**Background**
Fire brigades and water rescue teams search lakes, harbours and coastal water for people, often at night and before a diver can enter. They need a tethered underwater robot with a camera, lights and a gripper arm that can find a person or object, take hold and bring it up on the tether. One person carries it, and it travels in a case in the rescue van. We expect to build 1,200 a year.

**Goals**
- Work to 150 m depth, IP68, in fresh water and in the sea.
- Hold position in a current of 1 m/s.
- Search for 3 hours on one charge.
- Grip with 98 N at the tips, on anything from a thin line to 100 mm across.
- Tow 490 N by the tether without using power to hold on.
- Carry 1.5 kg freely while swimming.
- Be charged, and have a fouled propeller changed, without opening the dry housing.

**Constraints**
- Ready to dive: at most 750 mm long, 400 mm wide and 220 mm high, and no more than 6.5 kg. It must stand on a deck by itself.
- The teams' tether is 150 m long, 4.5 mm thick, with two signal cores and a braid anchored for 1 kN. Reel and shore unit are supplied separately.
- The supply is 11.1 V nominal, for the teams' 12.8 V, 3 A chargers.
- Factory cost aim: 2,200 euros each.
- The maker is a plastics and machining shop for marine instruments. Its mills have three axes, and it does not weld pressure housings.

## Design

**What 150 m and a load in front ask for**

At 150 m the sea presses with 1025 × 9.81 × 150 = 1.51 MPa. The tow is 490 N. The hardest free load is 1.5 kg of steel, which weighs 12.8 N in sea water and hangs about 410 mm ahead of the middle. Three hours from a battery small enough to carry means low average power. These four figures shape the vehicle.

**Thrusters placed for the load**

Two vertical thrusters amidships would be cheapest. The steel load would then tip the vehicle with 12.8 × 0.41 = 5.2 N m, against a righting moment of roughly 0.2 N m. So I use four vertical thrusters, a pair 103 mm ahead of the middle and a pair 39 mm behind it. The front pair pushes up and the other pair down. Two horizontal thrusters astern drive and steer. The vehicle cannot slide sideways, which I accept to save two more motors.

All six share one motor, so the shop builds 7,200 alike. It runs flooded: a potted stator, a magnet ring round it and plastic bushes that the water lubricates. Dry motors would need six rotating seals at 1.5 MPa.

The drive propellers are 79 mm across. At 55.6 turns a second and a thrust coefficient of 0.22, each gives 0.22 × 1025 × 55.6² × 0.0788⁴, almost 27 N, of which I count on 26. With a torque coefficient of 0.019 it needs 0.18 N m, which the motor makes at 8.5 A. Its short peak is 0.3 N m. The lift propellers are 58 mm across and should give about 20 N each.

**A flat box braced against the sea**

The boards and the two packs under them fill a section about 83 by 51 mm. A round tube for that needs a bore of 98 mm. With its walls it stands some 25 mm higher than a flat hull and uses up the height limit, and every arm seat must be machined on. I choose a flat hull with round ends, 121 mm wide, moulded in glass-filled polyester (PBT-GF30). Frames, seats and skid lugs then come out of one tool, which serves the cost aim at 1,200 a year.

A plain 4.5 mm floor would fail. Built in at both walls over 109.5 mm it sees 1.51 × 109.5² / 12 = 1,510 N mm per mm of length, or about 447 MPa, where the material breaks near 130. So the hull has cross frames, and four aluminium posts stand between floor and lid. I estimate 3.9 kN on each, 50 MPa in its 10 mm waist.

The sea puts about 52 kN on the lid. A solid 12.5 mm lid would weigh about 1.2 kg. I mill it from 6061 plate in two setups, with a 1.8 mm skin on 2.5 mm ribs. Between ribs 20.5 mm apart the skin sees 1.51 × 20.5² / (2 × 1.8²) = 98 MPa. Two cords seal it radially on a land milled in the hull. It is screwed only to the posts, so no screw enters the sealing wall. Lips on its flange hook outside the hull's rim and keep the cords from spreading the long sides.

**A grip that holds without current**

If the gripper's drive sat ahead of the nose, the vehicle would be over 850 mm long. I hang it under the hull, with its motor aft. The camera then looks over the jaws from 75 mm above.

Motors geared straight to the jaws would have to hold the tow with current. A lead screw locks itself: Tr8 × 1.5 climbs at 3.8 degrees, and friction of 0.13 holds to 7.7. The screw pulls a rod, and two pairs of links close the jaws. With the jaws shut, the links act 14.7 mm from each pivot, so 98 N at the tips needs about 1.5 kN on the rod. That takes 1.1 N m at the screw, and the gearmotor is rated at 1.2. Two thrust bearings keep this force off the gearbox. The rod moves 11.3 mm, and the tips open to 115 mm.

The jaws are 10 mm aluminium plate, laser-cut because they are flat, which saves milling their outline. Their tips hook in behind a limb, so the tow is held by shape.

From the tether plug to the jaws the tow runs through metal, but for a plastic bush at each jaw's pivot: plug, socket, lid, posts, a 6 mm strap under the belly, two clamps, gripper tube, front cap, jaw head, jaws.

**Floating level in two waters**

Rigid foam of 0.25 g/cm³ lies under the cover and surrounds the gripper's tube. Ducts and pylons are unfilled PC-ABS, which weighs little in water. Cover and deck frame are ASA, which stands sunlight. Sea water lifts about 5.4 litres of vehicle by 135 g more than fresh water does. That is five stainless plates of 27 g wet weight, so eight are fitted for the sea and three for a lake.

**Leads, sockets and energy**

Motor and lamp leads run inside the arms and are potted in six turned entries, where the sea presses the potting onto a shoulder. Each thruster ends in plugs that pass through the hull's 16.5 mm port, so it is changed as a unit. The gripper has a three-core cable to an M12 socket in the belly. The charger has an M8 socket, so the two cannot be confused. Pulling the tether plug cuts the drives.

Camera, tether modem, batteries, the thrusters' stators and magnet rings, gearmotor, sockets, glass and seals are bought. Two 4.5 Ah packs at 11.1 V hold 100 Wh, which is 33 W over three hours.

**Building and opening it**

The thrusters are finished and potted on the bench, then go into the hull, followed by belly sockets and camera port. Posts and strap come next, then batteries, tray and boards, and the lid closes the hull for a vacuum test. Deck frame, cover and skids follow. The gripper is built by itself and clamped on last, and the vehicle is trimmed in a tank. A propeller comes off by two screws, from below or from astern, once three more have freed the guard in front of it. On a vertical thruster these three also hold the top guard, which carries the motor and then lies loose in its notches. To reach the boards one removes tether plug, cover nut, cover, deck frame and four post screws, and lifts the lid.

**Check against the brief**

Three changes asked for below are not yet in the model. The tether's strop and the lid's thicker ribs hold up its release for safety, the larger front ducts because they need new moulds.

- Size: met, 654 × 346 × 194 mm to the top of the tether plug, and about 362 mm wide with the larger front ducts. It stands on four feet of the clamps.
- Mass: met, an estimated 5.3 kg, and about 5.4 × 1.025 = 5.5 kg once trimmed for the sea.
- Depth and IP68: to be tested. I estimate 177 MPa in the lid's ribs at 150 m against a yield of 240. At 1.5 times that pressure their edges would see 266 MPa and yield, so the ribs must become thicker than 2.5 mm. Stress and creep in the hull's plastic frames have yet to be worked out. With 150 m of tether, full depth is reached only straight below the boat.
- Current of 1 m/s: missed with the whole tether across the stream, else to be tested. With about 0.03 m² of frontal area the drag is near 15 N, against 52 N of standing thrust less what the guards and the stream cost. But 150 m of tether adds 0.5 × 1025 × 1.2 × 0.0045 × 150 = 415 N, about half of it on the vehicle. The buyer must still be asked whether the boat can lie upstream, so that the tether trails along the current, and how much current there is at full depth, where the tether must hang across it. The drive propellers' pitch advances 2.5 m/s, so this is no fast vehicle.
- Three hours: to be tested. It holds only at a mean of 33 W, with lamps dimmed, gentle thrust and the packs run flat. What a search really draws has to be added up. At the 26 A limit the charge lasts 21 minutes.
- Grip of 98 N: to be tested, as the torque margin is only a tenth, and pins and rod seal take their friction from it.
- Opening of 100 mm: met, 115 mm. Thin line: met, as the tips close until they touch.
- Tow of 490 N: held without current; strength to be tested. Lifting tackle must bear 1.5 times its load. With one hook taking it all, I estimate that jaws of 8 mm would then see 279 MPa, against a yield of 240, so they are 10 mm thick, which brings that to 223. That is only 7% under yield and rests on an estimate, so before release one hook must stand a pull of 1.5 × 490 = 735 N.
- Carrying 1.5 kg: missed for solid steel, which asks 12.8 × 449 / 142 = 40.5 N of the front pair, just over the 40 N that they give before the guards take their share. The front ducts must grow by 10 mm in radius and stand 10 mm further out, to take 79 mm propellers like the drives'. Arms, guards, lamp seats, leads and trim have to be worked out for them. Their 2 × 26 = 52 N lets the guards cost up to a fifth. To be tested for a stone, which asks about 28 N.
- Fresh and sea water: to be tested in the tank, since the bought parts' masses are estimates.
- Charging and propeller change with the housing shut: met.
- Tether and charger: met, with a plug anchored for 1 kN and a three-cell supply.
- Cost: not costed. The moulded hull, the shared motor and the laser-cut jaws serve it, but a priced parts list must be set against the 2,200 euros.
- Three-axis mills, no welding: met. No housing is welded, and a tilted fixture holds the hull while its slanting rear ports are bored.

Two weak spots remain. A hard tow bends the tether over the plug's small rounded mouth and shortens its life. If it parts, a casualty sinks, so a short strop from a cable grip on the tether to the tether socket must take the tow and leave the tether slack at the plug. Where it holds on the socket has to be worked out, as cover nut and plug fill the free thread and the fin stands close behind. The grip's hold has to be tested to the plug's 1 kN. The other weak spot is the propellers. Open duct ends would let in loose line, fingers and hair, and so would the 15 mm gaps that spokes alone leave in the top guards. So every duct end has a removable guard with rings that leave gaps of at most 8 mm, and what they cost in thrust has to be measured. Hair and thin line still pass such guards, so the pilot must switch the thrusters off as soon as the jaws hold a person, and haul by the tether alone; while the vehicle swims up to someone, that risk stays open. Finer guards or a thrust limit near people must be worked out, and the teams have yet to say how close it may swim.

design.py (build123d, millimetres) builds the pieces and their assembly, and ends with product, the parts list, where each made piece names the folder of its shop programs. Its other words: bodies: what moves as one, the first standing still; joins: how the copies of a body hold; joints: a tree, each at 0 in the pose drawn; stops: copies that meet at the end of a range; loops: pins that close a linkage; couples: gears, screws, belts and cables; order: each copy with the way it comes from, and how far; show: about six seconds of the product at work; yearly: how many are made in a year; spec: the ratings, loads, sizes and flows of such a product; drives: what moves each axis; tools: tool points with their payload; balances: it walks, flies, swims or balances; harnesses: wires and cables with their ends, holds and runs, cut to length. Part 1 of 4:

FILE: design.py
"""Rescue ROV with six ducted thrusters and a two-jaw gripper. The nose points to -y, port is +x."""
from functools import cache
from math import asin, atan2, cos, degrees, hypot, radians, sin, sqrt, tan

from build123d import *


# ---- Layout. Heights on the vehicle count from the plane of the side arms.
ARM_PLANE = 114  # above the feet of the gripper's clamps
DUCT_X, FRONT_Y, MIDDLE_Y = 121, -103, 39
REAR_X, REAR_Y = 128, 155
PYLON_SWEEP, PYLON_DROOP = 23, 12
GRIPPER_Z = -75
COARSE = {2: 0.4, 2.5: 0.45, 3: 0.5, 4: 0.7, 5: 0.8, 6: 1}


def thread(male, d, pitch, start, end):
    """A thread on the piece's z axis."""
    return {"male": male, "d": d, "pitch": pitch, "from": [0, 0, start], "to": [0, 0, end]}


def hole(at, along, d, depth, **more):
    """A drilled hole; more: tap, tap_depth, pitch, countersink, ream."""
    return {"at": list(Vector(at)), "along": list(Vector(along).normalized()), "d": d, "depth": depth, **more}


def tapped(at, along, m, tap_depth, depth, pitch=None):
    return hole(at, along, round(m - (pitch or COARSE[m]), 1), depth, tap=m, tap_depth=tap_depth, pitch=pitch or COARSE[m])


def polar(r, angle, z=0):
    return Vector(r * cos(radians(angle)), r * sin(radians(angle)), z)


# ---- Hull. Sections are (distance from the centreline, height[, corner radius]).
HALF = 108  # half the straight length of the sides
BELLY, FLOOR, RIM, BILGE = -44, -39.5, 32, 32
HULL_R, ROOM_R = 60.5, 56
SKIN = [(0, BELLY), (59.2, BELLY, BILGE), (HULL_R, RIM), (0, RIM)]
ROOM = [(0, FLOOR), (54.75, FLOOR, BILGE + BELLY - FLOOR), (ROOM_R, RIM), (0, RIM)]
FRAME_TOP, TRAY_Z, CRADLE_Z = 23, -5, -31
BAY = [(0, CRADLE_Z), (43.5, CRADLE_Z, 9), (44, TRAY_Z), (50, TRAY_Z), (50.4, 12.5, 12), (57, FRAME_TOP), (57, 40), (0, 40)]  # free edge of the frames, which run out into the wall
SIDE_BAY = [*BAY[:3], (52, TRAY_Z, 4), (52.4, 15.5, 12), *BAY[5:]]  # along the sides the step's corner is in tension, so it is round and lies near the wall
DEEP_BAY = [*BAY[:2], (44.2, 2.5, 25), *BAY[-3:]]  # amidships, where the sides bend most
FRAMES_Y, DEEP_FRAMES_Y, BOW_FRAMES, STERN_FRAMES = (-85, 0, 85, 104), (-55, -17, 17, 55), (22, 48), (52, 76)
THIN_FRAME_Y = 70  # two more deep frames, kept thin over the skids' lugs
LAND_R, LAND_FLOOR, LAND_CORNER = ROOM_R + 1, 20, 2  # land for the lid's seals, milled 1 deep into the moulded wall
LEAD_IN, RAMP, RAMP_ANGLE = 0.5, 1.8, 30  # chamfer of the small seal bores; length and angle of the lead-in of the land and the camera's bore
RAMP_RISE = RAMP * tan(radians(RAMP_ANGLE))
BOW_FRAME_FOOT, STERN_FRAME_FOOT = 27, 33  # the stern frames leave room for a socket spanner on the belly nuts
STRINGER_X, RIB, DEEP_RIB = 15, (3.2, 1.8), (4, 2.6)  # thickness at the belly and at the rim
TRAY_SCREWS = [(s * 46.5, y) for s in (1, -1) for y in FRAMES_Y[:3]]
SENSOR_SCREWS = [(s * 45 * cos(radians(STERN_FRAMES[1])), HALF + 45 * sin(radians(STERN_FRAMES[1]))) for s in (1, -1)]  # on the last two frames
POSTS_Y, POST_SEAT = (-102, -34, 34, 102), -33.5
POST_BOSS = [(0, FLOOR - 1), (12.5, FLOOR - 1), (12.5, FLOOR), (10, FLOOR, 1.6), (9.9, POST_SEAT), (0, POST_SEAT)]
POST_GUSSET = [(8, FLOOR - 1), (17.5, FLOOR - 1), (9.6, POST_SEAT - 0.3), (8, POST_SEAT - 0.3)]  # six of them spread a post's 3.9 kN clear of its seal
POST_CORE = [(0, BELLY + 2), (5.6, BELLY + 2), (5.7, POST_SEAT), (0, POST_SEAT)]  # as moulded, before it is reamed
SEAT_X, SEAT_GRIP, ENTRY_PORT_D, PORT_D = 61, 5.8, 16.5, 12  # seats of the cable entries, their wall and bore, and the bore for the posts
BILGE_CENTRE, PYLON_SEAT = (27.75, -12), 30
BELLY_SOCKET_X, BELLY_SOCKET_Y, FITTING_FLATS = 11, 124, 17  # gripper to port, charger to starboard
GRIPPER_COUPLING, CHARGE_COUPLING = 12, 8  # M12 and M8, so that the charger fits its own socket only
NOSE_Y, NOSE_INSIDE_Y, NOSE_BORE, NOSE_CORE = -170, -158.5, 30, 29
NOSE_RING = [(25.5, 140), (26, -NOSE_Y), (28, -NOSE_Y), (28.2, 165, 9), (34, 156), (34, 140)]
NOSE_LUG = (12, 2.8, 27.8)  # on top of the ring, behind the bezel: width, height, height of its middle
NOSE_GROOVE = [(19, 163), (24.8, 163), (25, -NOSE_Y), (18.8, -NOSE_Y)]
FACING = (10, -11, -20.3)  # cutter that faces the inner seats, and its depth at the entries and at the camera
NOSE_TUBE = [(0, 150), (18.8, 150), (18.4, -NOSE_Y), (0, -NOSE_Y)]
SKID_X, SKID_Y, SKID_TOP, SKID_BOTTOM, SKID_D = 52, 76, -46, -88, 8
SKID_LUG = (43.7, 48)  # inner and outer face

# ---- Pressure lid, tow posts, strap and tray
LID_UNDER, LID_TOP, LID_SKIN = 22, 34.5, 1.8
SPIGOT_R, LID_GROOVE_R, LID_GROOVES, LID_GROOVE_W = LAND_R - 0.15, LAND_R - 1.55, (23.5, 27.7), 2.7
POCKET_R, SPINE_W, LID_RIB, POCKET_CORNER = LAND_R - 3.8, 8, 2.5, 3.5
SOCKET_RIB_Y, SOCKET_RIB = 11.5, 6  # the two ribs beside the tether socket swell to this thickness at the middle
LID_RIBS_Y = [s * y for s in (1, -1) for y in (SOCKET_RIB_Y, 34, 56.5, 79.5, 102, 124, 146)]
PRY_Y, PRY_NOTCH = 68, (2, 16, 1.2)  # under the flange: how far in, length, height
REBATE_R, REBATE_Z = LAND_R + 2.5, 30.5  # outside the hull's rim, behind the deck frame's skirt
LID_LIPS_Y = [(-102, -82), (-54, 54), (82, 102)]  # lips in the rebates keep the cords from spreading the hull's straight sides
LID_LIP_R, LID_LIP_H, LID_LIP_LEAD = REBATE_R + 0.05, 1.4, 0.6
SENSOR_Y, TEST_PLUG_Y = 136, -136
DECK_SCREWS = [(s * 49, y) for s in (1, -1) for y in (POSTS_Y[0], POSTS_Y[-1])] + [(0, HALF + 49)]
DECK_TAP, DECK_DRILL = 7, 9
POST_D, POST_WAIST, POST_THREAD = 15.6, 10, 11
POST_OUT = [(11.95, -43.7, 0.4), (11.95, -42.6), (9.7, -42.6), (9.7, -40.6), (11.95, -40.6), (11.95, POST_SEAT), (19.5, POST_SEAT), (19.5, POST_SEAT + 2), (POST_WAIST, POST_SEAT + 7), (POST_WAIST, 18), (POST_D, 18), (POST_D, LID_UNDER), (11.95, LID_UNDER), (11.95, 26), (9.7, 26), (9.7, 28), (11.95, 28), (11.95, 34.2, 0.8)]
POST_HOLES = [tapped((0, 0, POST_OUT[0][1]), (0, 0, 1), 5, POST_THREAD, 14), tapped((0, 0, POST_OUT[-1][1]), (0, 0, -1), 5, POST_THREAD, 14)]
STRAP_T, STRAP_EAR = 6, (65, 14)
STRAP_EDGE = [(13, -123), (13, -92, 20), (8, -76, 20), (8, 111, 7)]  # port half
STRAP_SEATS = [hole((0, y, 0), (0, 0, 1), 5.5, STRAP_T + 3, countersink=11.4) for y in POSTS_Y]
CLAMPS_Y, CLAMP_SCREW_X, CLAMP_T, CLAMP_BORE, CLAMP_LUG = (-116, 14), 26.5, 10, 43, 30
TRIM, TRIM_PITCH, TRIM_Y = (30, 44, 3), 28, 76  # trim weights, their holes, and their place under the strap's tail
TAIL_TRIM, CAP_TRIM = 4, 2  # how many lie there and under each clamp cap, at sea
TRIM_SCREWS = [(0, TRIM_Y + e * TRIM_PITCH / 2) for e in (1, -1)]
STRAP_HOLES = [tapped((x, y, 0), (0, 0, 1), 4, STRAP_T + 2, STRAP_T + 4) for x, y in [(s * CLAMP_SCREW_X, y) for s in (1, -1) for y in CLAMPS_Y] + TRIM_SCREWS]
TRAY_T, TRAY_SIZE = 1.5, (99.6, 182)
TRAY_SLOT_X, TRAY_SLOT_W = 45.8, 3.2  # open slots let frames and screws move inward under the sea's pressure
BATTERY, BATTERY_X, BATTERY_Y, PAD, PAD_SQUEEZED = (33, 170, 23), 25, 28, (20, 160, 2), 1.5  # the packs lie aft, against the gripper's weight
PROBE, PROBE_Y = (8, 5, 3), 133.5  # leak probe on the floor

# ---- Boards
PCB_T, POST_HOLE = 1.6, 17
STACK_X, CONTROL_POSTS_Y, MODEM_POSTS_Y = 37.3, (-78, -20), (54, 73)
LOWER_STANDOFF, UPPER_STANDOFF = 7, 11
POWER_Z = TRAY_Z + LOWER_STANDOFF
CONTROL_Z = POWER_Z + PCB_T + UPPER_STANDOFF
BOARD_HALF = 41.5
POWER_EDGE = [(9, -93), (9, -112), (30, -112), (30, -88), (BOARD_HALF, -84), (BOARD_HALF, 22), (30, 26), (30, 44), (BOARD_HALF, 48), (BOARD_HALF, 94)]  # port half
CONTROL_ENDS = (-83, -15)
SENSOR_HALF, SENSOR_ENDS = 16, (138, 155.5)
LED_BOARD_D, LED_BOARD_T, DRIVER_BOARD_D = 16.6, 0.8, 36

# ---- Deck frame, tail plane and cover
DECK_TOP, DECK_UNDER, TAIL_TOP, TAIL_T = 38.5, 36.7, 29, 3.5
DECK_RING = [(55, DECK_UNDER), (60.6, DECK_UNDER), (60.75, 30.5), (62.5, 30.5), (62.3, DECK_TOP, 1.8), (55, DECK_TOP)]
TAIL_SECTION = [(61, 33), (65, TAIL_TOP - TAIL_T, 11), (140, TAIL_TOP - TAIL_T), (140, TAIL_TOP), (67, TAIL_TOP, 12), (61, 37.5)]
TAIL_EDGE = [(0, 62), (61.4, 62), (62.6, 84, 45), (84, 112, 14), (81.5, 214, 6), (44, 186, 60), (0, 186)]  # port half, in plan
PEGS = [(49, 0), (-49, 0), (0, -HALF - 49), (35, 142), (-35, 142)]
COVER_TOP, COVER_WALL = 49, 2
COVER_OUT = [(0, DECK_TOP), (59.6, DECK_TOP), (59.6, DECK_TOP + 1.2), (57, 44, 7), (26, COVER_TOP, 100), (0, COVER_TOP)]
COVER_IN = [(0, DECK_TOP), (57.4, DECK_TOP), (55.6, 42.2, 5), (25.8, COVER_TOP - COVER_WALL, 98), (0, COVER_TOP - COVER_WALL)]
PLINTH = [(43, 0, 22, 152, 56, 42, 6), (54, 0, 33, 145, 36, 24, 5)]  # (height, slope, from y, to y, width in front, width behind, corner)
FIN = [(52.6, 0, 35.5, 143, 22, 17, 4), (56, 0.6, 40.5, 141.5, 14.8, 12, 4), (61.5, 1.7, 48, 139.5, 11.6, 10, 4), (67, 2.9, 56, 137.5, 9.9, 8.8, 3.9), (71, 3.8, 62.5, 135.8, 8.4, 7.6, 3.5), (73.2, 4, 69, 133.5, 4.6, 4.2, 1.9)]
FIN_BLENDS = (4, 3)  # at the roots of plinth and fin
FIN_HOLLOW = [(50.5, 0, 38, 140, 14, 11, 2.4), (57.5, 1, 47, 138.5, 9, 7, 2), (70.5, 4, 68, 132.5, 3.8, 3.2, 1.3)]
COVER_HOLES = [hole((0, 137, 71.2), (0, -1, 0), 3, 7)]  # the air under the cover leaves astern at the top of the fin
AIR_WAY, AIR_WAY_Z = 4, 44  # grooves in the deck float lead the air of its pockets to the fin
DECK_FLOAT_Z = LID_TOP + 0.5  # water passes under it and cools the lid
FOAM_DENSITY = 0.25  # g/cm3, of all floats
DECK_FLOAT = [(0, DECK_FLOAT_Z), (54, DECK_FLOAT_Z), (53.8, 42.45, 2), *COVER_IN[-2:]]
FLOAT_HUMP = [(45, 0, 44, 122, 43, 35, 4), (51.8, 0, 45, 121, 30.5, 23, 3)]  # in the fin's plinth
COVER_NUT_OUT, COVER_NUT_BORE = [(34, 0), (34, 2, 0.6), (22, 2), (22, 4.5, 0.4)], [(18, 0), (18, 4.5)]
COVER_NUT_THREADS = [thread(False, 18, 1, 4.5, 0)]
COVER_NUT_HOLES = [hole(polar(13.8, a, 2), (0, 0, -1), 2, 4) for a in (90, 270)]  # for a pin spanner

# ---- Camera. Turned outlines are (diameter, z[, chamfer]); z runs forward from the nose.
WINDOW_D, WINDOW_T, WINDOW_Z, PORT_NECK = 44, 4, 1.6, NOSE_BORE - 0.05
PORT_OUT = [(28, -19, 0.6), (28, -13), (26.6, -13), (26.6, -11), (PORT_NECK, -11, 0.6), (PORT_NECK, -5.7), (26.9, -5.7), (26.9, -3), (PORT_NECK, -3), (PORT_NECK, 0), (52, 0, 0.6), (52, 5.7, 0.6)]
PORT_BORE = [(21, -19, 0.4), (21, WINDOW_Z, 0.8), (44.2, WINDOW_Z), (44.2, 3), (47.1, 3), (47.1, 5.7, 0.3)]
PORT_THREADS = [thread(True, 28, 1, -19, -13), thread(True, 52, 1, 5.7, 0)]
PORT_NUT_OUT, PORT_NUT_BORE, PORT_NUT_THREADS = [(38, 0, 0.4), (38, 5, 0.4)], [(28, 0), (28, 5)], [thread(False, 28, 1, 5, 0)]
PORT_NUT_HOLES = [hole(polar(16.5, a, 5), (0, 0, -1), 2.5, 7) for a in (0, 180)]  # for a pin spanner
BEZEL_D, BEZEL_RIBS, BEZEL_FLUTE, BEZEL_FLUTE_L = 58, 72, 1.5, 4.2
BEZEL_OUT = [(56.4, 0.3), (56.4, 2), (BEZEL_D, 2), (BEZEL_D, 8, 0.9)]
BEZEL_BORE = [(52, 0.3), (52, 4.4), (52.3, 4.4), (52.3, 6), (39, 6), (39, 8, 1.4)]
BEZEL_THREADS = [thread(False, 52, 1, 0.3, 4.4)]
BRACKET, BRACKET_T, CAMERA_PITCH, CAMERA_DEEP = 40, 2.5, 34, 18  # 38 mm board camera
BRACKET_HOLES = [tapped((x * CAMERA_PITCH / 2, y * CAMERA_PITCH / 2, 0), (0, 0, 1), 2, BRACKET_T + 1, BRACKET_T + 2) for x in (1, -1) for y in (1, -1)]

# ---- Cable entry: the spigot that carries an arm
SPIGOT_D, ENTRY_SCREW_Z, ENTRY_END, ENTRY_BORE_D = 21.9, 11, -12, 6
WELL_D, WELL_FLOOR, DAM_Z, DAM = 14, 3, 9.5, (3, 14.2, 3)  # the dam's bore, diameter and thickness
ROOT_GAP = 0.3  # between an arm and the hull
ENTRY_THREAD, ENTRY_NECK, ENTRY_NUT = 16, ENTRY_PORT_D - 0.05, (20, 5)  # a thruster's plugs pass through the hull's port and the nut: across its flats, height
ENTRY_OUT = [(ENTRY_THREAD, ENTRY_END, 0.6), (ENTRY_THREAD, -7), (14.7, -7), (14.7, -5.2), (ENTRY_NECK, -5.2, 0.4), (ENTRY_NECK, -3.7), (14.2, -3.7), (14.2, -1.7), (ENTRY_NECK, -1.7), (ENTRY_NECK, 0), (SPIGOT_D, 0, 0.3), (SPIGOT_D, 17, 1)]
ENTRY_BORE = [(ENTRY_BORE_D, ENTRY_END, 0.5), (ENTRY_BORE_D, WELL_FLOOR, 1), (WELL_D, WELL_FLOOR), (WELL_D, 17, 0.5)]
POTTING = [(ENTRY_BORE_D, ENTRY_END + 1.5), *ENTRY_BORE[1:3], (WELL_D, DAM_Z)]  # poured through the neck onto the dam; the sea presses it on the well's floor
ENTRY_THREADS = [thread(True, ENTRY_THREAD, 1, ENTRY_END, -7)]
ENTRY_HOLES = [tapped((SPIGOT_D / 2, 0, ENTRY_SCREW_Z), (-1, 0, 0), 3, 6, 8)]

# ---- Vertical duct, about its own middle; the arm points to -x
DUCT_R, LIP_R, THROAT_R, DUCT_HALF = 40, 36, 30, 26
DUCT_TOP, DUCT_FOOT, DUCT_WEB = 19, -21, (-7, -5)
DUCT_SEAM = [(DUCT_R - 0.3, -0.6), (DUCT_R + 0.2, 0), (DUCT_R - 0.3, 0.6)]  # the parting line round its waist
SEAM_ARCS = {True: ((-45, 83), (97, 150)), False: ((-150, 83), (97, 150))}  # with and without a lamp; the gate lies between the arcs
DUCT_POCKET = (31.5, 35.3)  # between liner and skin
DUCT_SCREW_R, DUCT_SCREWS, LUG_Z, LUG_W, LIP_SEAT = 32.8, (30, 150, 270), 12, 6, -22.5
ARM = [(0, 34), (14, 34), (15.2, 56.8, 8), (22, 59.3), (22, 66), (0, 66)]  # (radius, distance from the duct's axis)
ARM_HOLLOW = [(0, 38), (11.03, 38), (11.2, 57, 4), (18.5, 60.8), (18.6, 67), (0, 67)]
ARM_SCREW_AT = (SEAT_X + ENTRY_SCREW_Z - DUCT_X, 0, -14.8)
ARM_HOLES = [hole(ARM_SCREW_AT, (0, 0, 1), 3.4, 6, countersink=6.8)]
LEAD_HOLE, LEAD_HOLE_Z = 8, 3.5
LAMP_Y, LAMP_WAY = -45, (2.6, 4.4)  # the face that the lamp cup seats on; offset and radius of the leads' way behind it
LAMP_HOLES = [hole((0, LAMP_Y, 0), (0, 1, 0), 15, 3, tap=16, tap_depth=5.5, pitch=1)]
POD = [(-22, 28.5, 21), (-42, 21.6, 18), (-62.5, 14.8, 14.8)]  # (y, half width, half height)
POD_WALL = 1.6
POD_HOLES = [hole((x, -46, -17.6), (0, 0, 1), 4, 4) for x in (-7, 0, 7)]  # water enters underneath and cools the lamp
POD_OUTLET = [(5, -40.6, 1), (5.5, -30)]  # warm water and air leave by a notch in the seam on top: port half, in plan
GUARD_RIBS, GUARD_RIB, HUB_R, DOME_TOP = 6, 3.2, 15, 37
FINGER_RING, RING_Z = 1.6, (18.4, DUCT_TOP, 22)  # rings that keep fingers off the blades: thickness, and heights on the motor's side
TOP_RING, LIP_RINGS, REAR_RINGS = 22.5, (17, 23.9), (22.9, 32.1)  # their middle radii
HUB_RIM, BASE_SEAT, BASE_SCREW_Z, BASE_SCREWS = 5, 14, 12, (60, 240)
HUB_HOLES = [hole(polar(HUB_R, a, BASE_SCREW_Z), polar(-1, a), 2.2, 4) for a in BASE_SCREWS]
DOME_VENT, FLOOD_HOLE, FLOOD_Z = 2, 3, 16  # water enters a dome at its sides and drives the air out at its top
GUARD_VENTS = [hole((0, 0, DOME_TOP), (0, 0, -1), DOME_VENT, 4)] + [hole(polar(HUB_R, a, FLOOD_Z), polar(-1, a), FLOOD_HOLE, 4) for a in (0, 180)]
GUARD_HOLES = HUB_HOLES + GUARD_VENTS + [tapped(polar(DUCT_SCREW_R, a, LUG_Z), (0, 0, 1), 2, 6.5, 8) for a in DUCT_SCREWS]

# ---- Lamp; z runs forward from the duct's boss
CUP_OUT = [(16, -4.8, 0.6), (16, -1.6), (14.7, -1.6), (14.7, 0), (26, 0, 0.5), (26, 16.3, 0.3)]
LED_Z = 4.1  # the face of the lamp board
CUP_BORE = [(17, LED_Z - LED_BOARD_T), (17, 7.85), (20.8, 7.85), (20.8, 9), (23.25, 9), (23.25, 10), (24.2, 10), (24.2, 11.5), (24, 11.5), (24, 16.3)]
CUP_THREADS = [thread(True, 16, 1, -4.8, -1.6), thread(False, 24, 0.75, 16.3, 11.5)]
CUP_HOLES = [hole((0, 0, -4.8), (0, 0, 1), 5, 9)]  # on the axis, so that the leads only spin as the cup is screwed in
REFLECTOR_OUT, REFLECTOR_BORE = [(16.9, LED_Z, 0.3), (16.9, 8.8)], [(14.5, LED_Z), (14.5, 5.6), (12, 5.6), (12, 6.2), (15, 8.8)]
LAMP_GLASS = (23, 3, 9)  # diameter, thickness, z
LAMP_BEZEL_OUT, LAMP_BEZEL_BORE = [(24, 12, 0.4), (24, 15.3), (23, 15.3), (23, 16.5), (26, 16.5), (26, 18, 0.2)], [(20, 12), (20, 18, 1.2)]  # it seats on the glass alone; the rim's knurl is drawn plain
LAMP_BEZEL_THREADS = [thread(True, 24, 0.75, 12, 15.3)]

# ---- Thruster motor; z points to the dome
BASE_OUT = [(7.97, -13, 0.3), (7.97, 10), (25.8, 10, 0.3), (25.8, BASE_SEAT, 0.4)]
BASE_BORE = [(5.5, -13), (5.5, BASE_SEAT)]
BASE_HOLES = [tapped(polar(12.9, a, BASE_SCREW_Z), polar(-1, a), 2, 5, 6.5) for a in BASE_SCREWS]
STATOR_D, STACK, LEAD_AT = 22, (-11, 3), (-11, 0, 7.6)
RING_D, RING_BORE, RING_ENDS = 27, 25, (-16, 3.5)
BELL_FACE = -18
BELL_OUT = [(8, -22, 0.4), (8, BELL_FACE), (RING_D, BELL_FACE, 0.4), (RING_D, RING_ENDS[0]), (24.95, RING_ENDS[0]), (24.95, -13.85, 0.4)]
BELL_BORE = [(3.97, -22), (3.97, -13.85)]
PROP_SCREW_R = 8
BELL_HOLES = [tapped(polar(PROP_SCREW_R, a, BELL_FACE), (0, 0, 1), 2, 5.2, 6.5) for a in (0, 180)] + [hole(polar(PROP_SCREW_R, a, BELL_FACE), (0, 0, 1), 4, 6.5) for a in (60, 120, 240, 300)]
SHAFT_GROOVE, SHAFT_KNURL = 3.5, 5  # for the collar's screw; the knurl lies in the bell and is drawn plain
SHAFT_OUT = [(4, -22, 0.4), (4, 15.75), (SHAFT_GROOVE, 15.75), (SHAFT_GROOVE, 18.95), (4, 18.95), (4, 21, 0.4)]  # ground bar
COLLAR_Z, BUSH_FLANGE, BUSH_BORE = 14.85, 0.75, 4.08  # the bore as pressed in; soaked, it closes by 0.01
PROP_HUB = [(13.9, 3.5), (HUB_R - 0.2, 3.5), (HUB_R, -9.5), (HUB_R - 0.2, -21, 6), (5, -27, 9), (0, -27), (0, -25.2), (4.05, -24.5), (4.15, BELL_FACE), (13.62, BELL_FACE)]
TAIL_CONE = [(HUB_R - 0.4, -31), (12.4, -49, 13), (0, -49)]  # the hub of a drive propeller runs out behind its duct
CONE_HOLLOW = [(0, -47), (10.6, -47, 11), (12.5, -31), (12.7, BELL_FACE), (0, BELL_FACE)]
PROP_SEAT = -20.2
BLADES, BLADE_Z, BLADE_EDGE = 3, -9.5, 0.8
LIFT_BLADE = [(10, 16, 38, 2.4), (17, 25, 27, 2), (24, 32, 20, 1.7), (31, 34, 16, 1.3)]  # (radius, chord, angle, thickness): 55 mm pitch
DRIVE_BLADE = [(10, 15, 36, 2.6), (20, 23, 20, 2.2), (30, 27, 13.5, 1.8), (40, 27, 10, 1.3)]  # 45 mm pitch: KQ 0.019, KT 0.22
LIFT_TIP_R, DRIVE_TIP_R = 29, 39.4

# ---- Rear duct, about its own middle; z points aft, the pylon to -x
REAR_HALF, REAR_R, REAR_WIDEST, REAR_THROAT = 38, 45, -10, 27
REAR_OUT = [(0, -REAR_HALF), (43, -REAR_HALF), (44.5, -24, "via"), (REAR_R, REAR_WIDEST), (44.25, 14, "via"), (42, REAR_HALF), (0, REAR_HALF)]
REAR_IN = [(0, -39), (42.2, -39), (40.75, -36, 3), (40.15, REAR_THROAT), (40.3, 39), (0, 39)]
PYLON = [(-12, 34, 19), (4, 28, 15.4), (20, 24.5, 14), (36, 23, 13.5), (52, 22, 13)]  # (distance from the hull, half chord, half thickness)
PYLON_WALL, PYLON_WEB, TENON, TENON_SCREW = 2.5, (22, 26), 6, 7.9
PYLON_PEG, PYLON_PEGS_Y = (4, 2.8), (15.5, -15.5)  # two pegs in blind holes of the hull set a pylon's thrust line
REAR_MOTOR_Z, MOUNT_ARMS, MOUNT_R, MOUNT_LUG = -4, (0, 120, 240), 41.2, (15, 23)
MOUNT_SCREW_Z, MOUNT_SCREW_R = 19, 44.5
TAIL_GUARD_Z, TAIL_GUARD_R, TAIL_SCREW_R = 28, 40.05, 43  # the removable guard behind a drive propeller
TAIL_GUARD_HOLES = [tapped(polar(TAIL_GUARD_R, a), polar(-1, a), 3, 7.6, 8.6) for a in MOUNT_ARMS]
MOUNT_VENTS = [hole(polar(HUB_R, a, FLOOD_Z), polar(-1, a), FLOOD_HOLE, 4) for a in (90, 270)]  # on top of the lying dome and under it
MOUNT_HOLES = HUB_HOLES + MOUNT_VENTS + [tapped(polar(MOUNT_R, a, MOUNT_SCREW_Z), polar(-1, a), 3, 7.6, 8.6) for a in MOUNT_ARMS]

# ---- Gripper
TUBE_REAR, TUBE_FRONT, TUBE_D = -38, 284, 44
TUBE_WAIST, WAIST_ENDS = 42.4, (-CLAMPS_Y[1] + 8, -CLAMPS_Y[0] - 8)  # under the floats
TUBE_GROOVES = sorted([(-y - 5.2, -y + 5.2, CLAMP_BORE) for y in CLAMPS_Y] + [(*WAIST_ENDS, TUBE_WAIST), (130, 261, TUBE_WAIST)])
TUBE_OUT = [(TUBE_D, TUBE_REAR, 0.3), *[p for a, b, d in TUBE_GROOVES for p in ((TUBE_D, a), (d, a), (d, b), (TUBE_D, b))], (TUBE_D, TUBE_FRONT, 0.3)]
TUBE_MOUTH = [(41.5, 0, 0.6), (41.5, 8), (41, 8), (41, 17), (41.3, 17), (41.3, 19), (40, 19)]
REAR_MOUTH = [(42.2, 0, 0.3), (42.2, 7), (41.5, 8), (41.5, 17), (40, 17)]  # wider at the screw holes, so that the seal passes them
TUBE_BORE = [(d, TUBE_REAR + z, *c) for d, z, *c in REAR_MOUTH] + [(d, TUBE_FRONT - z, *c) for d, z, *c in TUBE_MOUTH[::-1]]
TUBE_THREADS = [thread(False, 41, 1, TUBE_FRONT - 8, TUBE_FRONT - 17)]
CAP_SCREWS, CAP_SCREW_Z = (30, 150, 270), 4
TUBE_HOLES = [hole(polar(TUBE_D / 2, a, TUBE_REAR + CAP_SCREW_Z), polar(-1, a), 3.2, 3) for a in CAP_SCREWS]
CAP_SPIGOT = [(41, -16, 0.6), (41, -9), (39.6, -9), (39.6, -7), (41.45, -7, 0.4), (41.45, -5), (38.4, -5), (38.4, -2.3), (41.45, -2.3), (41.45, 0)]
CAP_SEAL_Z, REAR_SEAL_Z, GLAND_SEAT = -3.65, -12.35, -9
REAR_CAP_OUT = [(41.45, -16, 0.6), (41.45, -13.7), (38.4, -13.7), (38.4, -11), (41.45, -11), (41.45, -6.8), (42.15, -6.8), (42.15, 0), (TUBE_D, 0), (TUBE_D, 2, 0.6)]  # pushed in without turning
REAR_CAP_BORE = [(10, -16), (10, GLAND_SEAT), (33, GLAND_SEAT), (33, 2, 0.5)]
REAR_CAP_THREADS = [thread(False, 10, 1, GLAND_SEAT, -16)]
REAR_CAP_HOLES = [tapped(polar(21.1, -a, -CAP_SCREW_Z), polar(-1, -a), 3, 6, 7.5) for a in CAP_SCREWS]
CAP_BACK, CAP_FACE, CAP_LAND, CAP_NOSE, ROD_GLAND = -24, 6, 12, 20, (13.6, 16)
FRONT_CAP_OUT = [(36, CAP_BACK, 0.6), (36, -18), (34.6, -18), (34.6, -16)] + CAP_SPIGOT + [(TUBE_D, 0), (TUBE_D, 3), (52, 3), (52, CAP_FACE, 1.5), (18.6, CAP_FACE), (18.6, CAP_LAND), (20, CAP_LAND), (20, CAP_NOSE, 0.6)]
FRONT_CAP_BORE = [(10, CAP_BACK, 0.4), (10, -14), (8.3, -14), (8.3, ROD_GLAND[0]), (11.1, ROD_GLAND[0]), (11.1, CAP_NOSE, 0.5)]
FRONT_CAP_THREADS = [thread(True, 36, 1, CAP_BACK, -18), thread(True, 41, 1, -16, -9), thread(True, 20, 1, CAP_NOSE, CAP_LAND)]
GUIDE_R, GUIDE_PIN, GUIDE_DEEP = 11, (4, 32), 8
FRONT_CAP_HOLES = [hole(polar(GUIDE_R, a, CAP_BACK), (0, 0, 1), 3.8, GUIDE_DEEP + 1, ream=3.97) for a in (90, 270)] + [hole(polar(GUIDE_R, a, CAP_BACK), (0, 0, 1), 10, 24) for a in (33, 147, 213, 327)] + [hole(polar(19.5, a, CAP_FACE), (0, 0, -1), 3, 3) for a in (90, 270)]  # the last two for a pin spanner
SEAL_COVER_OUT, SEAL_COVER_BORE = [(11, ROD_GLAND[1], 0.3), (11, CAP_NOSE), (17, CAP_NOSE), (17, 21.9, 0.3)], [(8.1, ROD_GLAND[1]), (8.1, 21.9)]
MOTOR_FACE, MOTOR_PCD, MOTOR_LONG, MOTOR_TAG_X = 105, 22, 88, 11.8  # the motor lies aft, under the hull
MOTOR_MOUNT_OUT, MOTOR_MOUNT_BORE = [(39.7, 0, 0.5), (39.7, 2), (34.6, 2), (34.6, 4), (36, 4), (36, 9, 0.6)], [(16.1, 0, 0.4), (16.1, 9, 0.4)]
MOTOR_MOUNT_THREADS = [thread(True, 36, 1, 9, 4)]
MOTOR_MOUNT_HOLES = [hole(polar(MOTOR_PCD / 2, a, 9), (0, 0, -1), 3.4, 11) for a in (45, 135, 225, 315)]
WEB, THRUST = (200, 204), (8, 16, 5)
HOUSING_OUT = [(39.7, 107, 0.5), (39.7, 118), (37.4, 118), (37.4, 254), (39.7, 254), (39.7, 268, 0.5)]
HOUSING_BORE = [(36, 107), (36, 115), (36.3, 115), (36.3, 117), (35, 117), (35, 198.5), (16.2, 198.5, 0.3), (16.2, WEB[0]), (8.1, WEB[0]), (8.1, WEB[1]), (16.2, WEB[1]), (16.2, 205.5, 0.3), (35, 205.5), (35, 257), (36.3, 257), (36.3, 259), (36, 259), (36, 268)]
HOUSING_THREADS = [thread(False, 36, 1, 107, 115), thread(False, 36, 1, 268, 259)]
SET_SCREWS_Z = (121.5, 178.5)
HOUSING_HOLES = [hole((19.85, 0, z), (-1, 0, 0), 6, 6) for z in SET_SCREWS_Z] + [hole((0, s * 19.85, z), (0, -s, 0), 18, 7) for s in (1, -1) for z in (135, 160, 185, 220, 242)]  # for the key, and windows that lighten it
COUPLING_OUT = [(15, 114.5, 0.5), (15, 131), (10, 131), (10, 167), (15, 167), (15, 183.5, 0.5)]
COUPLING_BORE = [(6, COUPLING_OUT[k][1]) for k in (0, -1)]
COUPLING_HOLES = [tapped((7.5, 0, z), (-1, 0, 0), 4, 7, 8.1) for z in SET_SCREWS_Z]
LEAD, SCREW_FLAT = 1.5, (2.5, 182.5)  # Tr8 x 1.5
SCREW_OUT = [(5.97, 174, 0.4), (5.97, 184), (8, 184, 0.6), (8, 195.4), (6.7, 195.4), (6.7, 197), (7.97, 197), (7.97, 209), (14, 209), (14, 211.5, 0.3), (6, 211.5), (6, 215), (8, 215), (8, 234, 1)]
SCREW_THREADS = [thread(True, 8, 1, 184, 195.4), thread(True, 8, LEAD, 234, 215)]
NUT_REAR, NUT_FRONT, ROD_PITCH, BUFFER = 218.5, 250, 0.75, (8, 16, 2)
NUT_OUT = [(12.5, NUT_REAR, 0.5), (12.5, 245.5), (30, 245.5, 0.5), (30, NUT_FRONT, 0.5)]
NUT_BORE = [(8, NUT_REAR), (8, 239), (8 - LEAD, 239), (8 - LEAD, 241.5), (6, 241.5), (6, NUT_FRONT)]
NUT_THREADS = [thread(False, 8, LEAD, NUT_REAR, 239), thread(False, 6, ROD_PITCH, NUT_FRONT, 241.5)]
NUT_HOLES = [hole(polar(GUIDE_R, a, NUT_FRONT), (0, 0, -1), 3.9, 8, ream=4.1) for a in (90, 270)] + [hole(polar(10.4, a, NUT_FRONT), (0, 0, -1), 7, 5) for a in (28, 152, 208, 332)]
PIVOT_X, PIVOT_Z, JAW_T = 19, 330, 10  # one hook bears the whole tow, which pulls 20 degrees out of the jaws' plane
YOKE_BACK, YOKE_PIN, JAW_PIN, JAW_TIP, TIP_R = -8, (5, 9), (15, 31), (26.5, 112), 3.5  # (from the centreline, ahead of the pivots)
ROD_OUT = [(6, 241, 0.6), (6, 248.6), (5, 248.6), (5, NUT_FRONT), (8, NUT_FRONT, 0.3), (8, PIVOT_Z + YOKE_BACK, 0.6), (5, PIVOT_Z + YOKE_BACK), (5, 323.4), (6, 323.4), (6, 330, 0.6)]  # cold-drawn, ground bar
ROD_THREADS = [thread(True, 6, ROD_PITCH, 241, 248.6), thread(True, 6, ROD_PITCH, 330, 323.4)]
HEAD_Z = TUBE_FRONT + CAP_FACE
HEAD_OUT = [(34, HEAD_Z, 1), (34, 297), (31, 297), (31, 299), (34, 299), (34, 309), (55, 323), (55, 337)]
HEAD_BORE = [(20, HEAD_Z), (20, 304), (20.3, 304), (20.3, 306), (14, 306), (14, 337)]
HEAD_THREADS = [thread(False, 20, 1, HEAD_Z, 304)]
HEAD_SCREW_Z = HEAD_Z + 4
HEAD_HOLES = [tapped((0, -17, HEAD_SCREW_Z), (0, 1, 0), 4, 9, 11)]
HEAD_FLATS, HEAD_SLOT, HEAD_NOTCH, EAR_R = [(14, 309), (11.5, 322)], (JAW_T + 0.3, 317), 327, 7  # (half thickness, from z); (width, floor); floor
JAW_EDGE = [(13, -3), (25.1, -3.4), (58, 58, 60), (53, 97, 35), (39, 115.5, 16), (26.5, 115.5), (26.5, 108.5), (33, 106.5, 8), (39.5, 85, 35), (30, 57, 60), (11.2, 34.2), (15.5, 14, 15)]  # the tips hook in behind a limb
JAW_WINDOWS = [[(22, 18.5, 3), (29, 14.5, 3), (40, 35.5, 3), (26, 42.5, 3)], [(31, 46.5, 2.5), (42.5, 40.5, 3), (51, 58, 30), (50.5, 76.5, 2.5), (42, 77, 2.5), (36, 55, 30)], [(42.6, 82, 1.5), (50.4, 81.5, 1.5), (48.6, 95.5, 25), (37.4, 109.5, 1.5), (42, 94, 25)]]
JAW_HOLES = [hole((PIVOT_X, 0, JAW_T), (0, 0, -1), 7.8, JAW_T + 3, ream=8), hole((*JAW_PIN, JAW_T), (0, 0, -1), 4.8, JAW_T + 3, ream=5)]
LINK_L, LINK_W, LINK_T, LINK_GAP = hypot(JAW_PIN[0] - YOKE_PIN[0], JAW_PIN[1] - YOKE_PIN[1]), 9.4, 2, 0.15
LINK_HOLES = [hole((x, 0, LINK_T), (0, 0, -1), 4.8, 5, ream=5) for x in (0, LINK_L)]
YOKE_TONGUE = 3
YOKE_OUT = [(11, YOKE_BACK, 0.5), (11, YOKE_TONGUE), (20, 5.5), (20, 14.5, 2.5)]
YOKE_TAP = tapped((0, 0, YOKE_BACK), (0, 0, 1), 6, 9.2, 10.5, ROD_PITCH)
YOKE_HOLES = [hole((s * YOKE_PIN[0], JAW_T / 2, YOKE_PIN[1]), (0, -1, 0), 4.8, JAW_T + 3, ream=5) for s in (1, -1)]
LINK_GRIP, PIVOT_GRIP = JAW_T + 2 * (LINK_T + LINK_GAP) + 0.1, 2 * HEAD_FLATS[1][0] + 0.1
LINK_PIN_OUT = [(4.96, -LINK_GRIP - 2.1, 0.3), (4.96, -LINK_GRIP - 0.75), (4, -LINK_GRIP - 0.75), (4, -LINK_GRIP), (4.96, -LINK_GRIP), (4.96, 0), (8, 0), (8, 1.2, 0.3)]  # cold-drawn bar
PIVOT_PIN_OUT = [(5.96, -PIVOT_GRIP - 2.1, 0.3), (5.96, -PIVOT_GRIP - 0.75), (5, -PIVOT_GRIP - 0.75), (5, -PIVOT_GRIP), (5.96, -PIVOT_GRIP), (5.96, 0), (9, 0), (9, 1.5, 0.4)]  # cold-drawn bar
FLOAT_BORE, FLOAT_R = TUBE_D / 2 + 0.1, 34.5
FLOAT = [(FLOAT_BORE, 123.5), (29.6, 123.5, 2), (29.6, 138, 60), (FLOAT_R, 156, 60), (FLOAT_R, 264, 12), (26, 275, 12), (26, 286.4, 0.5), (FLOAT_BORE, 286.8), (FLOAT_BORE, 260), (21.3, 259), (21.3, 132), (FLOAT_BORE, 131)]
WAIST_HALF, WAIST_TOP, WAIST_DEEP, WAIST_EDGE = 47.5, 24.5, 36, 10  # the float between the clamps and inside the skids
SADDLE_TOP, CLAMP_PLAY, CLAMP_HALF = BELLY - STRAP_T - GRIPPER_Z, 0.15, 31.5
FOOT_X, FOOT_DEEP = 38, ARM_PLANE + GRIPPER_Z  # the vehicle stands on four feet of the caps, with its floats clear of the ground
SADDLE_HOLES = [hole((s * CLAMP_SCREW_X, SADDLE_TOP, CLAMP_T / 2), (0, -1, 0), 4.5, 28) for s in (1, -1)]
CLAMP_CAP_HOLES = [h for s in (1, -1) for h in (hole((s * CLAMP_SCREW_X, -CLAMP_LUG, CLAMP_T / 2), (0, 1, 0), 4.5, 30), tapped((s * TRIM_PITCH / 2, -CLAMP_LUG, CLAMP_T / 2), (0, 1, 0), 4, 7, 9))]  # the threads take the trim weights for salt water

UP, DOWN = (Align.CENTER, Align.CENTER, Align.MIN), (Align.CENTER, Align.CENTER, Align.MAX)
CUT = Mode.SUBTRACT


# ---------------------------------------------------------------- sketches and features that many pieces share
def outline(points, plane=Plane.XY):
    """A face through corners (u, v), rounded corners (u, v, radius) and arcs (u, v, "via")."""
    spots, stops = [Vector(p[0], p[1]) for p in points], []
    for k, p in enumerate(points):
        before, here, after = spots[k - 1], spots[k], spots[(k + 1) % len(points)]
        if len(p) == 2:
            stops.append([here])
        elif p[2] == "via":
            stops.append([before, here, after])
        else:
            a, b = (before - here).normalized(), (after - here).normalized()
            half = radians(a.get_angle(b)) / 2
            stops.append([here + a * (p[2] / tan(half)), here + (a + b).normalized() * (p[2] / sin(half) - p[2]), here + b * (p[2] / tan(half))])
    edges = []
    for stop, following in zip(stops, stops[1:] + stops[:1]):
        if len(stop) == 3:
            edges.append(Edge.make_three_point_arc(*stop))
        if (following[0] - stop[-1]).length > 1e-6:
            edges.append(Edge.make_line(stop[-1], following[0]))
    face = Face(Wire(edges))
    return plane * (face if face.normal_at().Z > 0 else -face)


def section(points):
    """Half a section about the z axis, from (radius, z)."""
    return outline(points, Plane.XZ)


def both_sides(half):
    """An outline from its port half."""
    return [p for p in half if p[0]] + [(-p[0], *p[1:]) for p in half[::-1] if p[0]]


def chamfered(row, end_r):
    """(radius, z) along a turned outline, with its chamfers; the end faces run toward end_r."""
    spots = [Vector(end_r, row[0][1]), *(Vector(p[0] / 2, p[1]) for p in row), Vector(end_r, row[-1][1])]
    out = []
    for k, p in enumerate(row, 1):
        out += [spots[k] + (spots[k + way] - spots[k]).normalized() * p[2] for way in (-1, 1)] if len(p) == 3 else [spots[k]]
    return [(v.X, v.Y) for v in out]


def turned(outside, bore=None):
    """The half section of a turned piece; a bore that begins above the lower end is blind."""
    low, high = outside[0][1], outside[-1][1]
    inside = chamfered(bore, 99)[::-1] if bore else [(0, high), (0, low)]
    floor = [(0, bore[0][1]), (0, low)] if bore and bore[0][1] > low else []
    return section(chamfered(outside, 0) + inside + floor)


def bores(holes):
    """What drill, reamer, tap and countersink take away."""
    tools = []
    for h in holes:
        r, wide = h["d"] / 2, h.get("ream", h["d"]) / 2
        mouth = [(wide, -0.5)]
        if "tap" in h:
            mouth = [(h["tap"] / 2, -0.5), (h["tap"] / 2, h["tap_depth"]), (r, h["tap_depth"])]
        if "countersink" in h:
            mouth = [(h["countersink"] / 2, -0.5), (h["countersink"] / 2, 0), (wide, h["countersink"] / 2 - wide)]
        tools.append(Plane(h["at"], z_dir=h["along"]) * Solid.revolve(section([(0, -0.5), *mouth, (wide, h["depth"]), (0, h["depth"] + 0.6 * r)]), 360, Axis.Z))
    return tools


def round_body(points, at=Location()):
    return at * Solid.revolve(section(points), 360, Axis.Z)


def stadium(points):
    """A section led round the hull's plan: two straight sides and two half turns."""
    with BuildPart() as body:
        for turn in (Rot(0, 0, 0), Rot(0, 0, 180)):
            extrude(turn * Pos(0, HALF, 0) * section(points), amount=2 * HALF)
            add(turn * Pos(0, HALF, 0) * Solid.revolve(section(points), 180, Axis.Z))
    return body.part


def rib(length, low, high, root, tip):
    """A drafted plate along +x, root thick at height low and tip thick at height high."""
    return Solid.extrude(outline([(-root / 2, low), (root / 2, low), (tip / 2, high), (-tip / 2, high)], Plane.YZ), (length, 0, 0))


def spoke(side_view, parting, thick):
    """A radial plate with the given (radius, z) outline, drafted both ways from the parting."""
    lean = 30 * tan(radians(1))
    plate = outline(both_sides([(thick / 2 - lean, parting - 30), (thick / 2, parting), (thick / 2 - lean, parting + 30)]), Plane.YZ)
    return Solid.extrude(plate, (60, 0, 0)) & Solid.extrude(Pos(0, -10, 0) * section(side_view), (0, 20, 0))


def finger_ring(r, parting, *heights):
    """A thin ring of a guard, drafted from the parting."""
    side = [(FINGER_RING / 2 - 0.02 * abs(z - parting), z) for z in heights]
    return round_body([(r - half, z) for half, z in side] + [(r + half, z) for half, z in side[::-1]], Rot(0, 0, 45))


def turned_piece(outside, bore=None, holes=()):
    with BuildPart() as piece:
        revolve(turned(outside, bore), Axis.Z)
        if holes:
            add(bores(holes), mode=CUT)
    return piece.part


def drilled(blank, holes):
    with BuildPart() as piece:
        add(blank)
        add(bores(holes), mode=CUT)
    return piece.part


def mirrored(piece, plane):
    with BuildPart() as other:
        add(piece)
        mirror(about=plane, mode=Mode.REPLACE)
    return other.part


# ---------------------------------------------------------------- places on the vehicle
def pylon_seat(side):
    """Origin on the seat of a rear cable entry; z points out along the pylon, x downward."""
    flat = Vector(side * cos(radians(PYLON_SWEEP)), sin(radians(PYLON_SWEEP)), 0)
    out = flat * cos(radians(PYLON_DROOP)) - Vector(0, 0, sin(radians(PYLON_DROOP)))
    down = -flat * sin(radians(PYLON_DROOP)) - Vector(0, 0, cos(radians(PYLON_DROOP)))
    return Plane(Vector(0, HALF, BILGE_CENTRE[1]) + flat * BILGE_CENTRE[0] + out * PYLON_SEAT, down, out)


def rear_duct_at(side):
    seat = pylon_seat(side)
    on_axis = seat.origin + seat.z_dir * ((side * REAR_X - seat.origin.X) / seat.z_dir.X)
    return Plane((on_axis.X, REAR_Y, on_axis.Z), (seat.z_dir.X, 0, seat.z_dir.Z), (0, 1, 0)).location


SEATS = [Plane((s * SEAT_X, y, 0), (0, 0, -1), (s, 0, 0)) for y in (FRONT_Y, MIDDLE_Y) for s in (1, -1)] + [pylon_seat(1), pylon_seat(-1)]
FORWARD = Rot(90, 0, 0)  # turns z toward the nose and y upward
PYLON_AT = Plane(rear_duct_at(1).inverse() * pylon_seat(1).location)  # the seat, as the port rear duct sees it
TENON_AT = Plane(PYLON_AT.origin, (0, 1, 0), PYLON_AT.z_dir).offset(PYLON_WEB[1])  # the ends of the duct's two bosses
PYLON_HOLES = [hole((14.6, 0, ENTRY_SCREW_Z), (-1, 0, 0), 3.4, 6, countersink=6.8), hole((0, 0, 46), (0, 0, -1), 7, 26)]
REAR_HOLES = ([hole(polar(r, a, z), polar(-1, a), 3.4, 6, countersink=6.8) for r, z in ((MOUNT_SCREW_R, REAR_MOTOR_Z - MOUNT_SCREW_Z), (TAIL_SCREW_R, TAIL_GUARD_Z)) for a in MOUNT_ARMS] + [hole(TENON_AT.origin, TENON_AT.z_dir, 7, 17)]
              + [tapped(TENON_AT.from_local_coords((s * TENON_SCREW, 0, 0)), TENON_AT.z_dir, 3, 9, 10.5) for s in (1, -1)])
SEAL_BORE = {"ream": PORT_D, "countersink": PORT_D + 2 * LEAD_IN}
ENTRY_PORT = {"ream": ENTRY_PORT_D, "countersink": ENTRY_PORT_D + 2 * LEAD_IN}

HULL_HOLES = ([hole(seat.origin, -seat.z_dir, ENTRY_PORT_D - 0.25, SEAT_GRIP + 2, **ENTRY_PORT) for seat in SEATS]
              + [hole(seat.from_local_coords((0, y, 0)), -seat.z_dir, PYLON_PEG[0] + 0.1, PYLON_PEG[1] + 0.1) for seat in SEATS[4:] for y in PYLON_PEGS_Y]
              + [hole((0, y, POST_SEAT), (0, 0, -1), 11.8, 15, **SEAL_BORE) for y in POSTS_Y]
              + [hole((s * BELLY_SOCKET_X, BELLY_SOCKET_Y, BELLY), (0, 0, 1), 10.2, 7) for s in (1, -1)] + [hole((s * SKID_LUG[1], e * SKID_Y, SKID_TOP), (-s, 0, 0), 4.2, 5) for s in (1, -1) for e in (1, -1)])


# ---------------------------------------------------------------- hull and deck
@cache
def hull_skin():
    return stadium(SKIN)


@cache
def hull_room():
    """The dry room, with the frames, seats and bosses that stand in it."""
    web = rib(1, BELLY, RIM, *RIB).faces().sort_by(Axis.X)[0]
    with BuildPart() as deep:
        add([Pos(x, y, 0) * rib(38, BELLY, RIM, *DEEP_RIB) for x in (-60, 22) for y in DEEP_FRAMES_Y])
        add([Pos(-60, e * THIN_FRAME_Y, 0) * Solid.extrude(web, (120, 0, 0)) for e in (1, -1)])
        add(stadium(DEEP_BAY), mode=CUT)
    with BuildPart() as ends:
        add([Pos(0, e * HALF, 0) * Rot(0, 0, e * a) * Pos(foot, 0, 0) * Solid.extrude(web, (60 - foot, 0, 0))
             for e, angles, foot in ((-1, BOW_FRAMES, BOW_FRAME_FOOT), (1, STERN_FRAMES, STERN_FRAME_FOOT)) for b in angles for a in (b, 180 - b)])
        add(stadium(BAY), mode=CUT)
    with BuildPart() as frames:
        add([Pos(-60, y, 0) * Solid.extrude(web, (120, 0, 0)) for y in FRAMES_Y[:-1] + DEEP_FRAMES_Y])
        add([Pos(x, FRAMES_Y[-1], 0) * Solid.extrude(web, (46, 0, 0)) for x in (-60, 14)])
        add([Pos(s * STRINGER_X, FRAMES_Y[0], 0) * Rot(0, 0, 90) * Solid.extrude(web, (-2 * FRAMES_Y[0], 0, 0)) for s in (1, -1)])
        add(stadium(SIDE_BAY), mode=CUT)
        add([deep.part, ends.part])
        with Locations([(x, y, TRAY_Z) for x, y in TRAY_SCREWS + SENSOR_SCREWS]):
            Cone(2.95, 2.65, 32, align=DOWN)
            Cone(1.15, 1.25, 12, align=DOWN, mode=CUT)
    with BuildPart() as room:
        add(stadium(ROOM))
        for seat in SEATS[:4]:  # flats for the entries' nuts
            with Locations(seat.location * Pos(4, 0, -SEAT_GRIP - 0.22) * Rot(0, 0.6, 0)):
                Box(30, 19, 4, align=UP, mode=CUT)
        for seat in SEATS[4:]:
            with Locations(seat.offset(-SEAT_GRIP)):
                Box(60, 60, 10, align=UP, mode=CUT)
        boss = outline(both_sides([(19.6, -40), (18.3, 18.6, 17.7)]))  # for the camera bracket
        extrude(Pos(0, NOSE_INSIDE_Y + 0.3, 0) * Rot(0.7, 0, 0) * FORWARD * boss, amount=10, mode=CUT)
        add(frames.part, mode=CUT)
        add([round_body(POST_BOSS, Pos(0, y, 0) * Rot(0, 0, 45)) for y in POSTS_Y], mode=CUT)
        with Locations([(0, y, 0) for y in POSTS_Y]):
            with PolarLocations(0, 6, 30):
                add(spoke(POST_GUSSET, FLOOR - 2, 2.7), mode=CUT)
        add([round_body(POST_CORE, Pos(0, y, 0) * Rot(0, 0, 45)) for y in POSTS_Y])
    return room.part


def nose_bore():
    """As moulded, with stock for boring."""
    return round_body([(0, 158), (NOSE_CORE / 2, 158), (NOSE_CORE / 2 + 0.12, -NOSE_Y), (0, -NOSE_Y)], FORWARD)


def ramp(r, mouth):
    """The lead-in of a seal bore, as (radius, height), carried on past its mouth."""
    return [(r, mouth - RAMP), (r + 2 * RAMP_RISE, mouth + RAMP), (0, mouth + RAMP)]


@cache
def hull_moulding():
    with BuildPart() as hull:
        add(round_body(NOSE_RING, FORWARD * Rot(0, 0, 45)))
        with Locations((0, -150, 0)):  # the ring's flare runs out under the rim and on the bilge
            Box(90, 50, 60, mode=Mode.INTERSECT)
        with BuildSketch(Plane((0, NOSE_Y, NOSE_LUG[2]), (1, 0, 0), (0, 1, 0))):
            RectangleRounded(*NOSE_LUG[:2], 1)
        extrude(amount=9, taper=-1)
        add(round_body(NOSE_TUBE, FORWARD * Rot(0, 0, 45)))
        add(hull_skin())
        for seat in SEATS[:4]:  # seats and keys for the arms
            with Locations(seat):
                add(round_body([(7.4, -3), (12.4, -3), (11.3, 0), (8, 0)]))
                with Locations((-12.7, 0, -2)):
                    Box(2.6, 3, 6.3, align=UP)
        with Locations(SEATS[4:]):  # flats for the pylons' cable entries
            Box(50, 50, 5, align=UP, mode=CUT)
        add(FORWARD * Rot(0, 0, 195) * Solid.revolve(section(NOSE_GROOVE), 150, Axis.Z), mode=CUT)
        for s in (1, -1):  # lugs for the skids
            for e in (1, -1):
                with BuildSketch(Plane((s * sum(SKID_LUG) / 2, e * SKID_Y, SKID_TOP - 5.5))):
                    RectangleRounded(SKID_LUG[1] - SKID_LUG[0] - 0.17, 16, 1.2)
                extrude(amount=19, taper=-0.6)
        add(hull_room(), mode=CUT)
        add(nose_bore(), mode=CUT)
        with BuildSketch(Plane((0, BELLY_SOCKET_Y, BELLY))):  # a key between the flats of the two belly sockets
            RectangleRounded(2 * BELLY_SOCKET_X - FITTING_FLATS - 0.1, 14, 1)
        extrude(amount=-3.5, taper=1)
    return hull.part


def facing_cuts():
    """(from, to, depth) of the cutter that faces the seats of the entries' nuts and of the camera bracket."""
    x, y = SEAT_X - SEAT_GRIP - FACING[0] / 2, NOSE_INSIDE_Y + FACING[0] / 2
    return [((s * x, at - s * 9), (s * x, at + s * 9), FACING[1]) for at in (FRONT_Y, MIDDLE_Y) for s in (1, -1)] + [((-BRACKET / 2, y), (BRACKET / 2, y), FACING[2])]


def rebate_cuts():
    """(from, to, depth) of the same cutter in the rebates that take the lid's lips."""
    x = REBATE_R + FACING[0] / 2
    return [((s * x, s * (aft + 1)), (s * x, s * (fore - 1)), REBATE_Z) for s in (1, -1) for fore, aft in LID_LIPS_Y[::-1]]


def make_hull():
    with BuildPart() as hull:
        add(hull_moulding())
        for start, end, z in facing_cuts() + rebate_cuts():
            with BuildSketch(Plane.XY.offset(z)):
                SlotCenterPoint((Vector(start) + Vector(end)) / 2, end, FACING[0])
            extrude(amount=RIM - z, mode=CUT)
        add(stadium([(0, LAND_FLOOR), (LAND_R, LAND_FLOOR, LAND_CORNER), *ramp(LAND_R, RIM)]), mode=CUT)
        add(round_body([(0, 157), (NOSE_BORE / 2, 157), *ramp(NOSE_BORE / 2, -NOSE_Y)], FORWARD), mode=CUT)
        add(bores(HULL_HOLES), mode=CUT)
    return hull.part


def lid_pockets():
    """The pockets between the lid's spine, cross ribs, bosses and rim."""
    with BuildSketch() as bays:
        SlotCenterToCenter(2 * HALF, 2 * POCKET_R, rotation=90)
        Rectangle(SPINE_W, 400, mode=CUT)
        with Locations([(0, y) for y in LID_RIBS_Y]):
            Rectangle(2 * HULL_R, LID_RIB, mode=CUT)
        with Locations((0, SOCKET_RIB_Y), (0, -SOCKET_RIB_Y)):
            Polygon((-HULL_R, 0), (0, -SOCKET_RIB / 2), (HULL_R, 0), (0, SOCKET_RIB / 2), mode=CUT)
        for r, places in ((12, [(0, 0)]), (9, [(0, y) for y in POSTS_Y]), (8, [(0, SENSOR_Y), (0, TEST_PLUG_Y)]), (4.5, DECK_SCREWS[:4])):
            with Locations(places):
                Circle(r, mode=CUT)
    return [Face(bay.outer_wire().offset_2d(-POCKET_CORNER).offset_2d(POCKET_CORNER)) for bay in bays.faces()]


def pry_notches():
    """(from, to) of the cutter that notches the flange for a lever."""
    x, half = HULL_R - PRY_NOTCH[0] + 5, PRY_NOTCH[1] / 2 - 4
    return [((s * x, e * PRY_Y - half), (s * x, e * PRY_Y + half)) for s in (1, -1) for e in (1, -1)]


def make_lid():
    """It seals radially and is screwed to the four posts only, so that no screw enters the hull's sealing wall."""
    grooves = [p for z in LID_GROOVES for p in ((SPIGOT_R, z), (LID_GROOVE_R, z), (LID_GROOVE_R, z + LID_GROOVE_W), (SPIGOT_R, z + LID_GROOVE_W))]
    lip = section([(LID_LIP_R, RIM), (LID_LIP_R, RIM - LID_LIP_H + LID_LIP_LEAD), (LID_LIP_R + LID_LIP_LEAD, RIM - LID_LIP_H), (HULL_R, RIM - LID_LIP_H), (HULL_R, RIM)])
    with BuildPart() as lid:
        add(stadium([(0, LID_UNDER), (SPIGOT_R - 0.5, LID_UNDER), (SPIGOT_R, LID_UNDER + 0.5), *grooves, (SPIGOT_R, RIM), (HULL_R, RIM), (HULL_R, LID_TOP), (0, LID_TOP)]))
        for fore, aft in LID_LIPS_Y:
            for side in (lip, Rot(0, 0, 180) * lip):
                extrude(Pos(0, fore, 0) * side, amount=aft - fore, dir=(0, 1, 0))
        extrude([Pos(0, 0, LID_UNDER) * f for f in lid_pockets()], amount=LID_TOP - LID_SKIN - LID_UNDER, dir=(0, 0, 1), mode=CUT)
        add(bores([hole((0, y, LID_UNDER), (0, 0, 1), 11.8, 15, **SEAL_BORE) for y in POSTS_Y]), mode=CUT)
        for d, places in ((14, [0]), (10, [SENSOR_Y, TEST_PLUG_Y])):
            with Locations([(0, y, LID_TOP) for y in places]):
                Hole(d / 2)
        with BuildSketch(Plane.XY.offset(RIM)):
            for start, end in pry_notches():
                SlotCenterPoint((Vector(start) + Vector(end)) / 2, end, 10)
        extrude(amount=PRY_NOTCH[2], mode=CUT)
        add(bores([tapped((x, y, LID_TOP), (0, 0, -1), 3, DECK_TAP, DECK_DRILL) for x, y in DECK_SCREWS]), mode=CUT)
    return lid.part


def make_tow_post():
    return turned_piece(POST_OUT, holes=POST_HOLES)
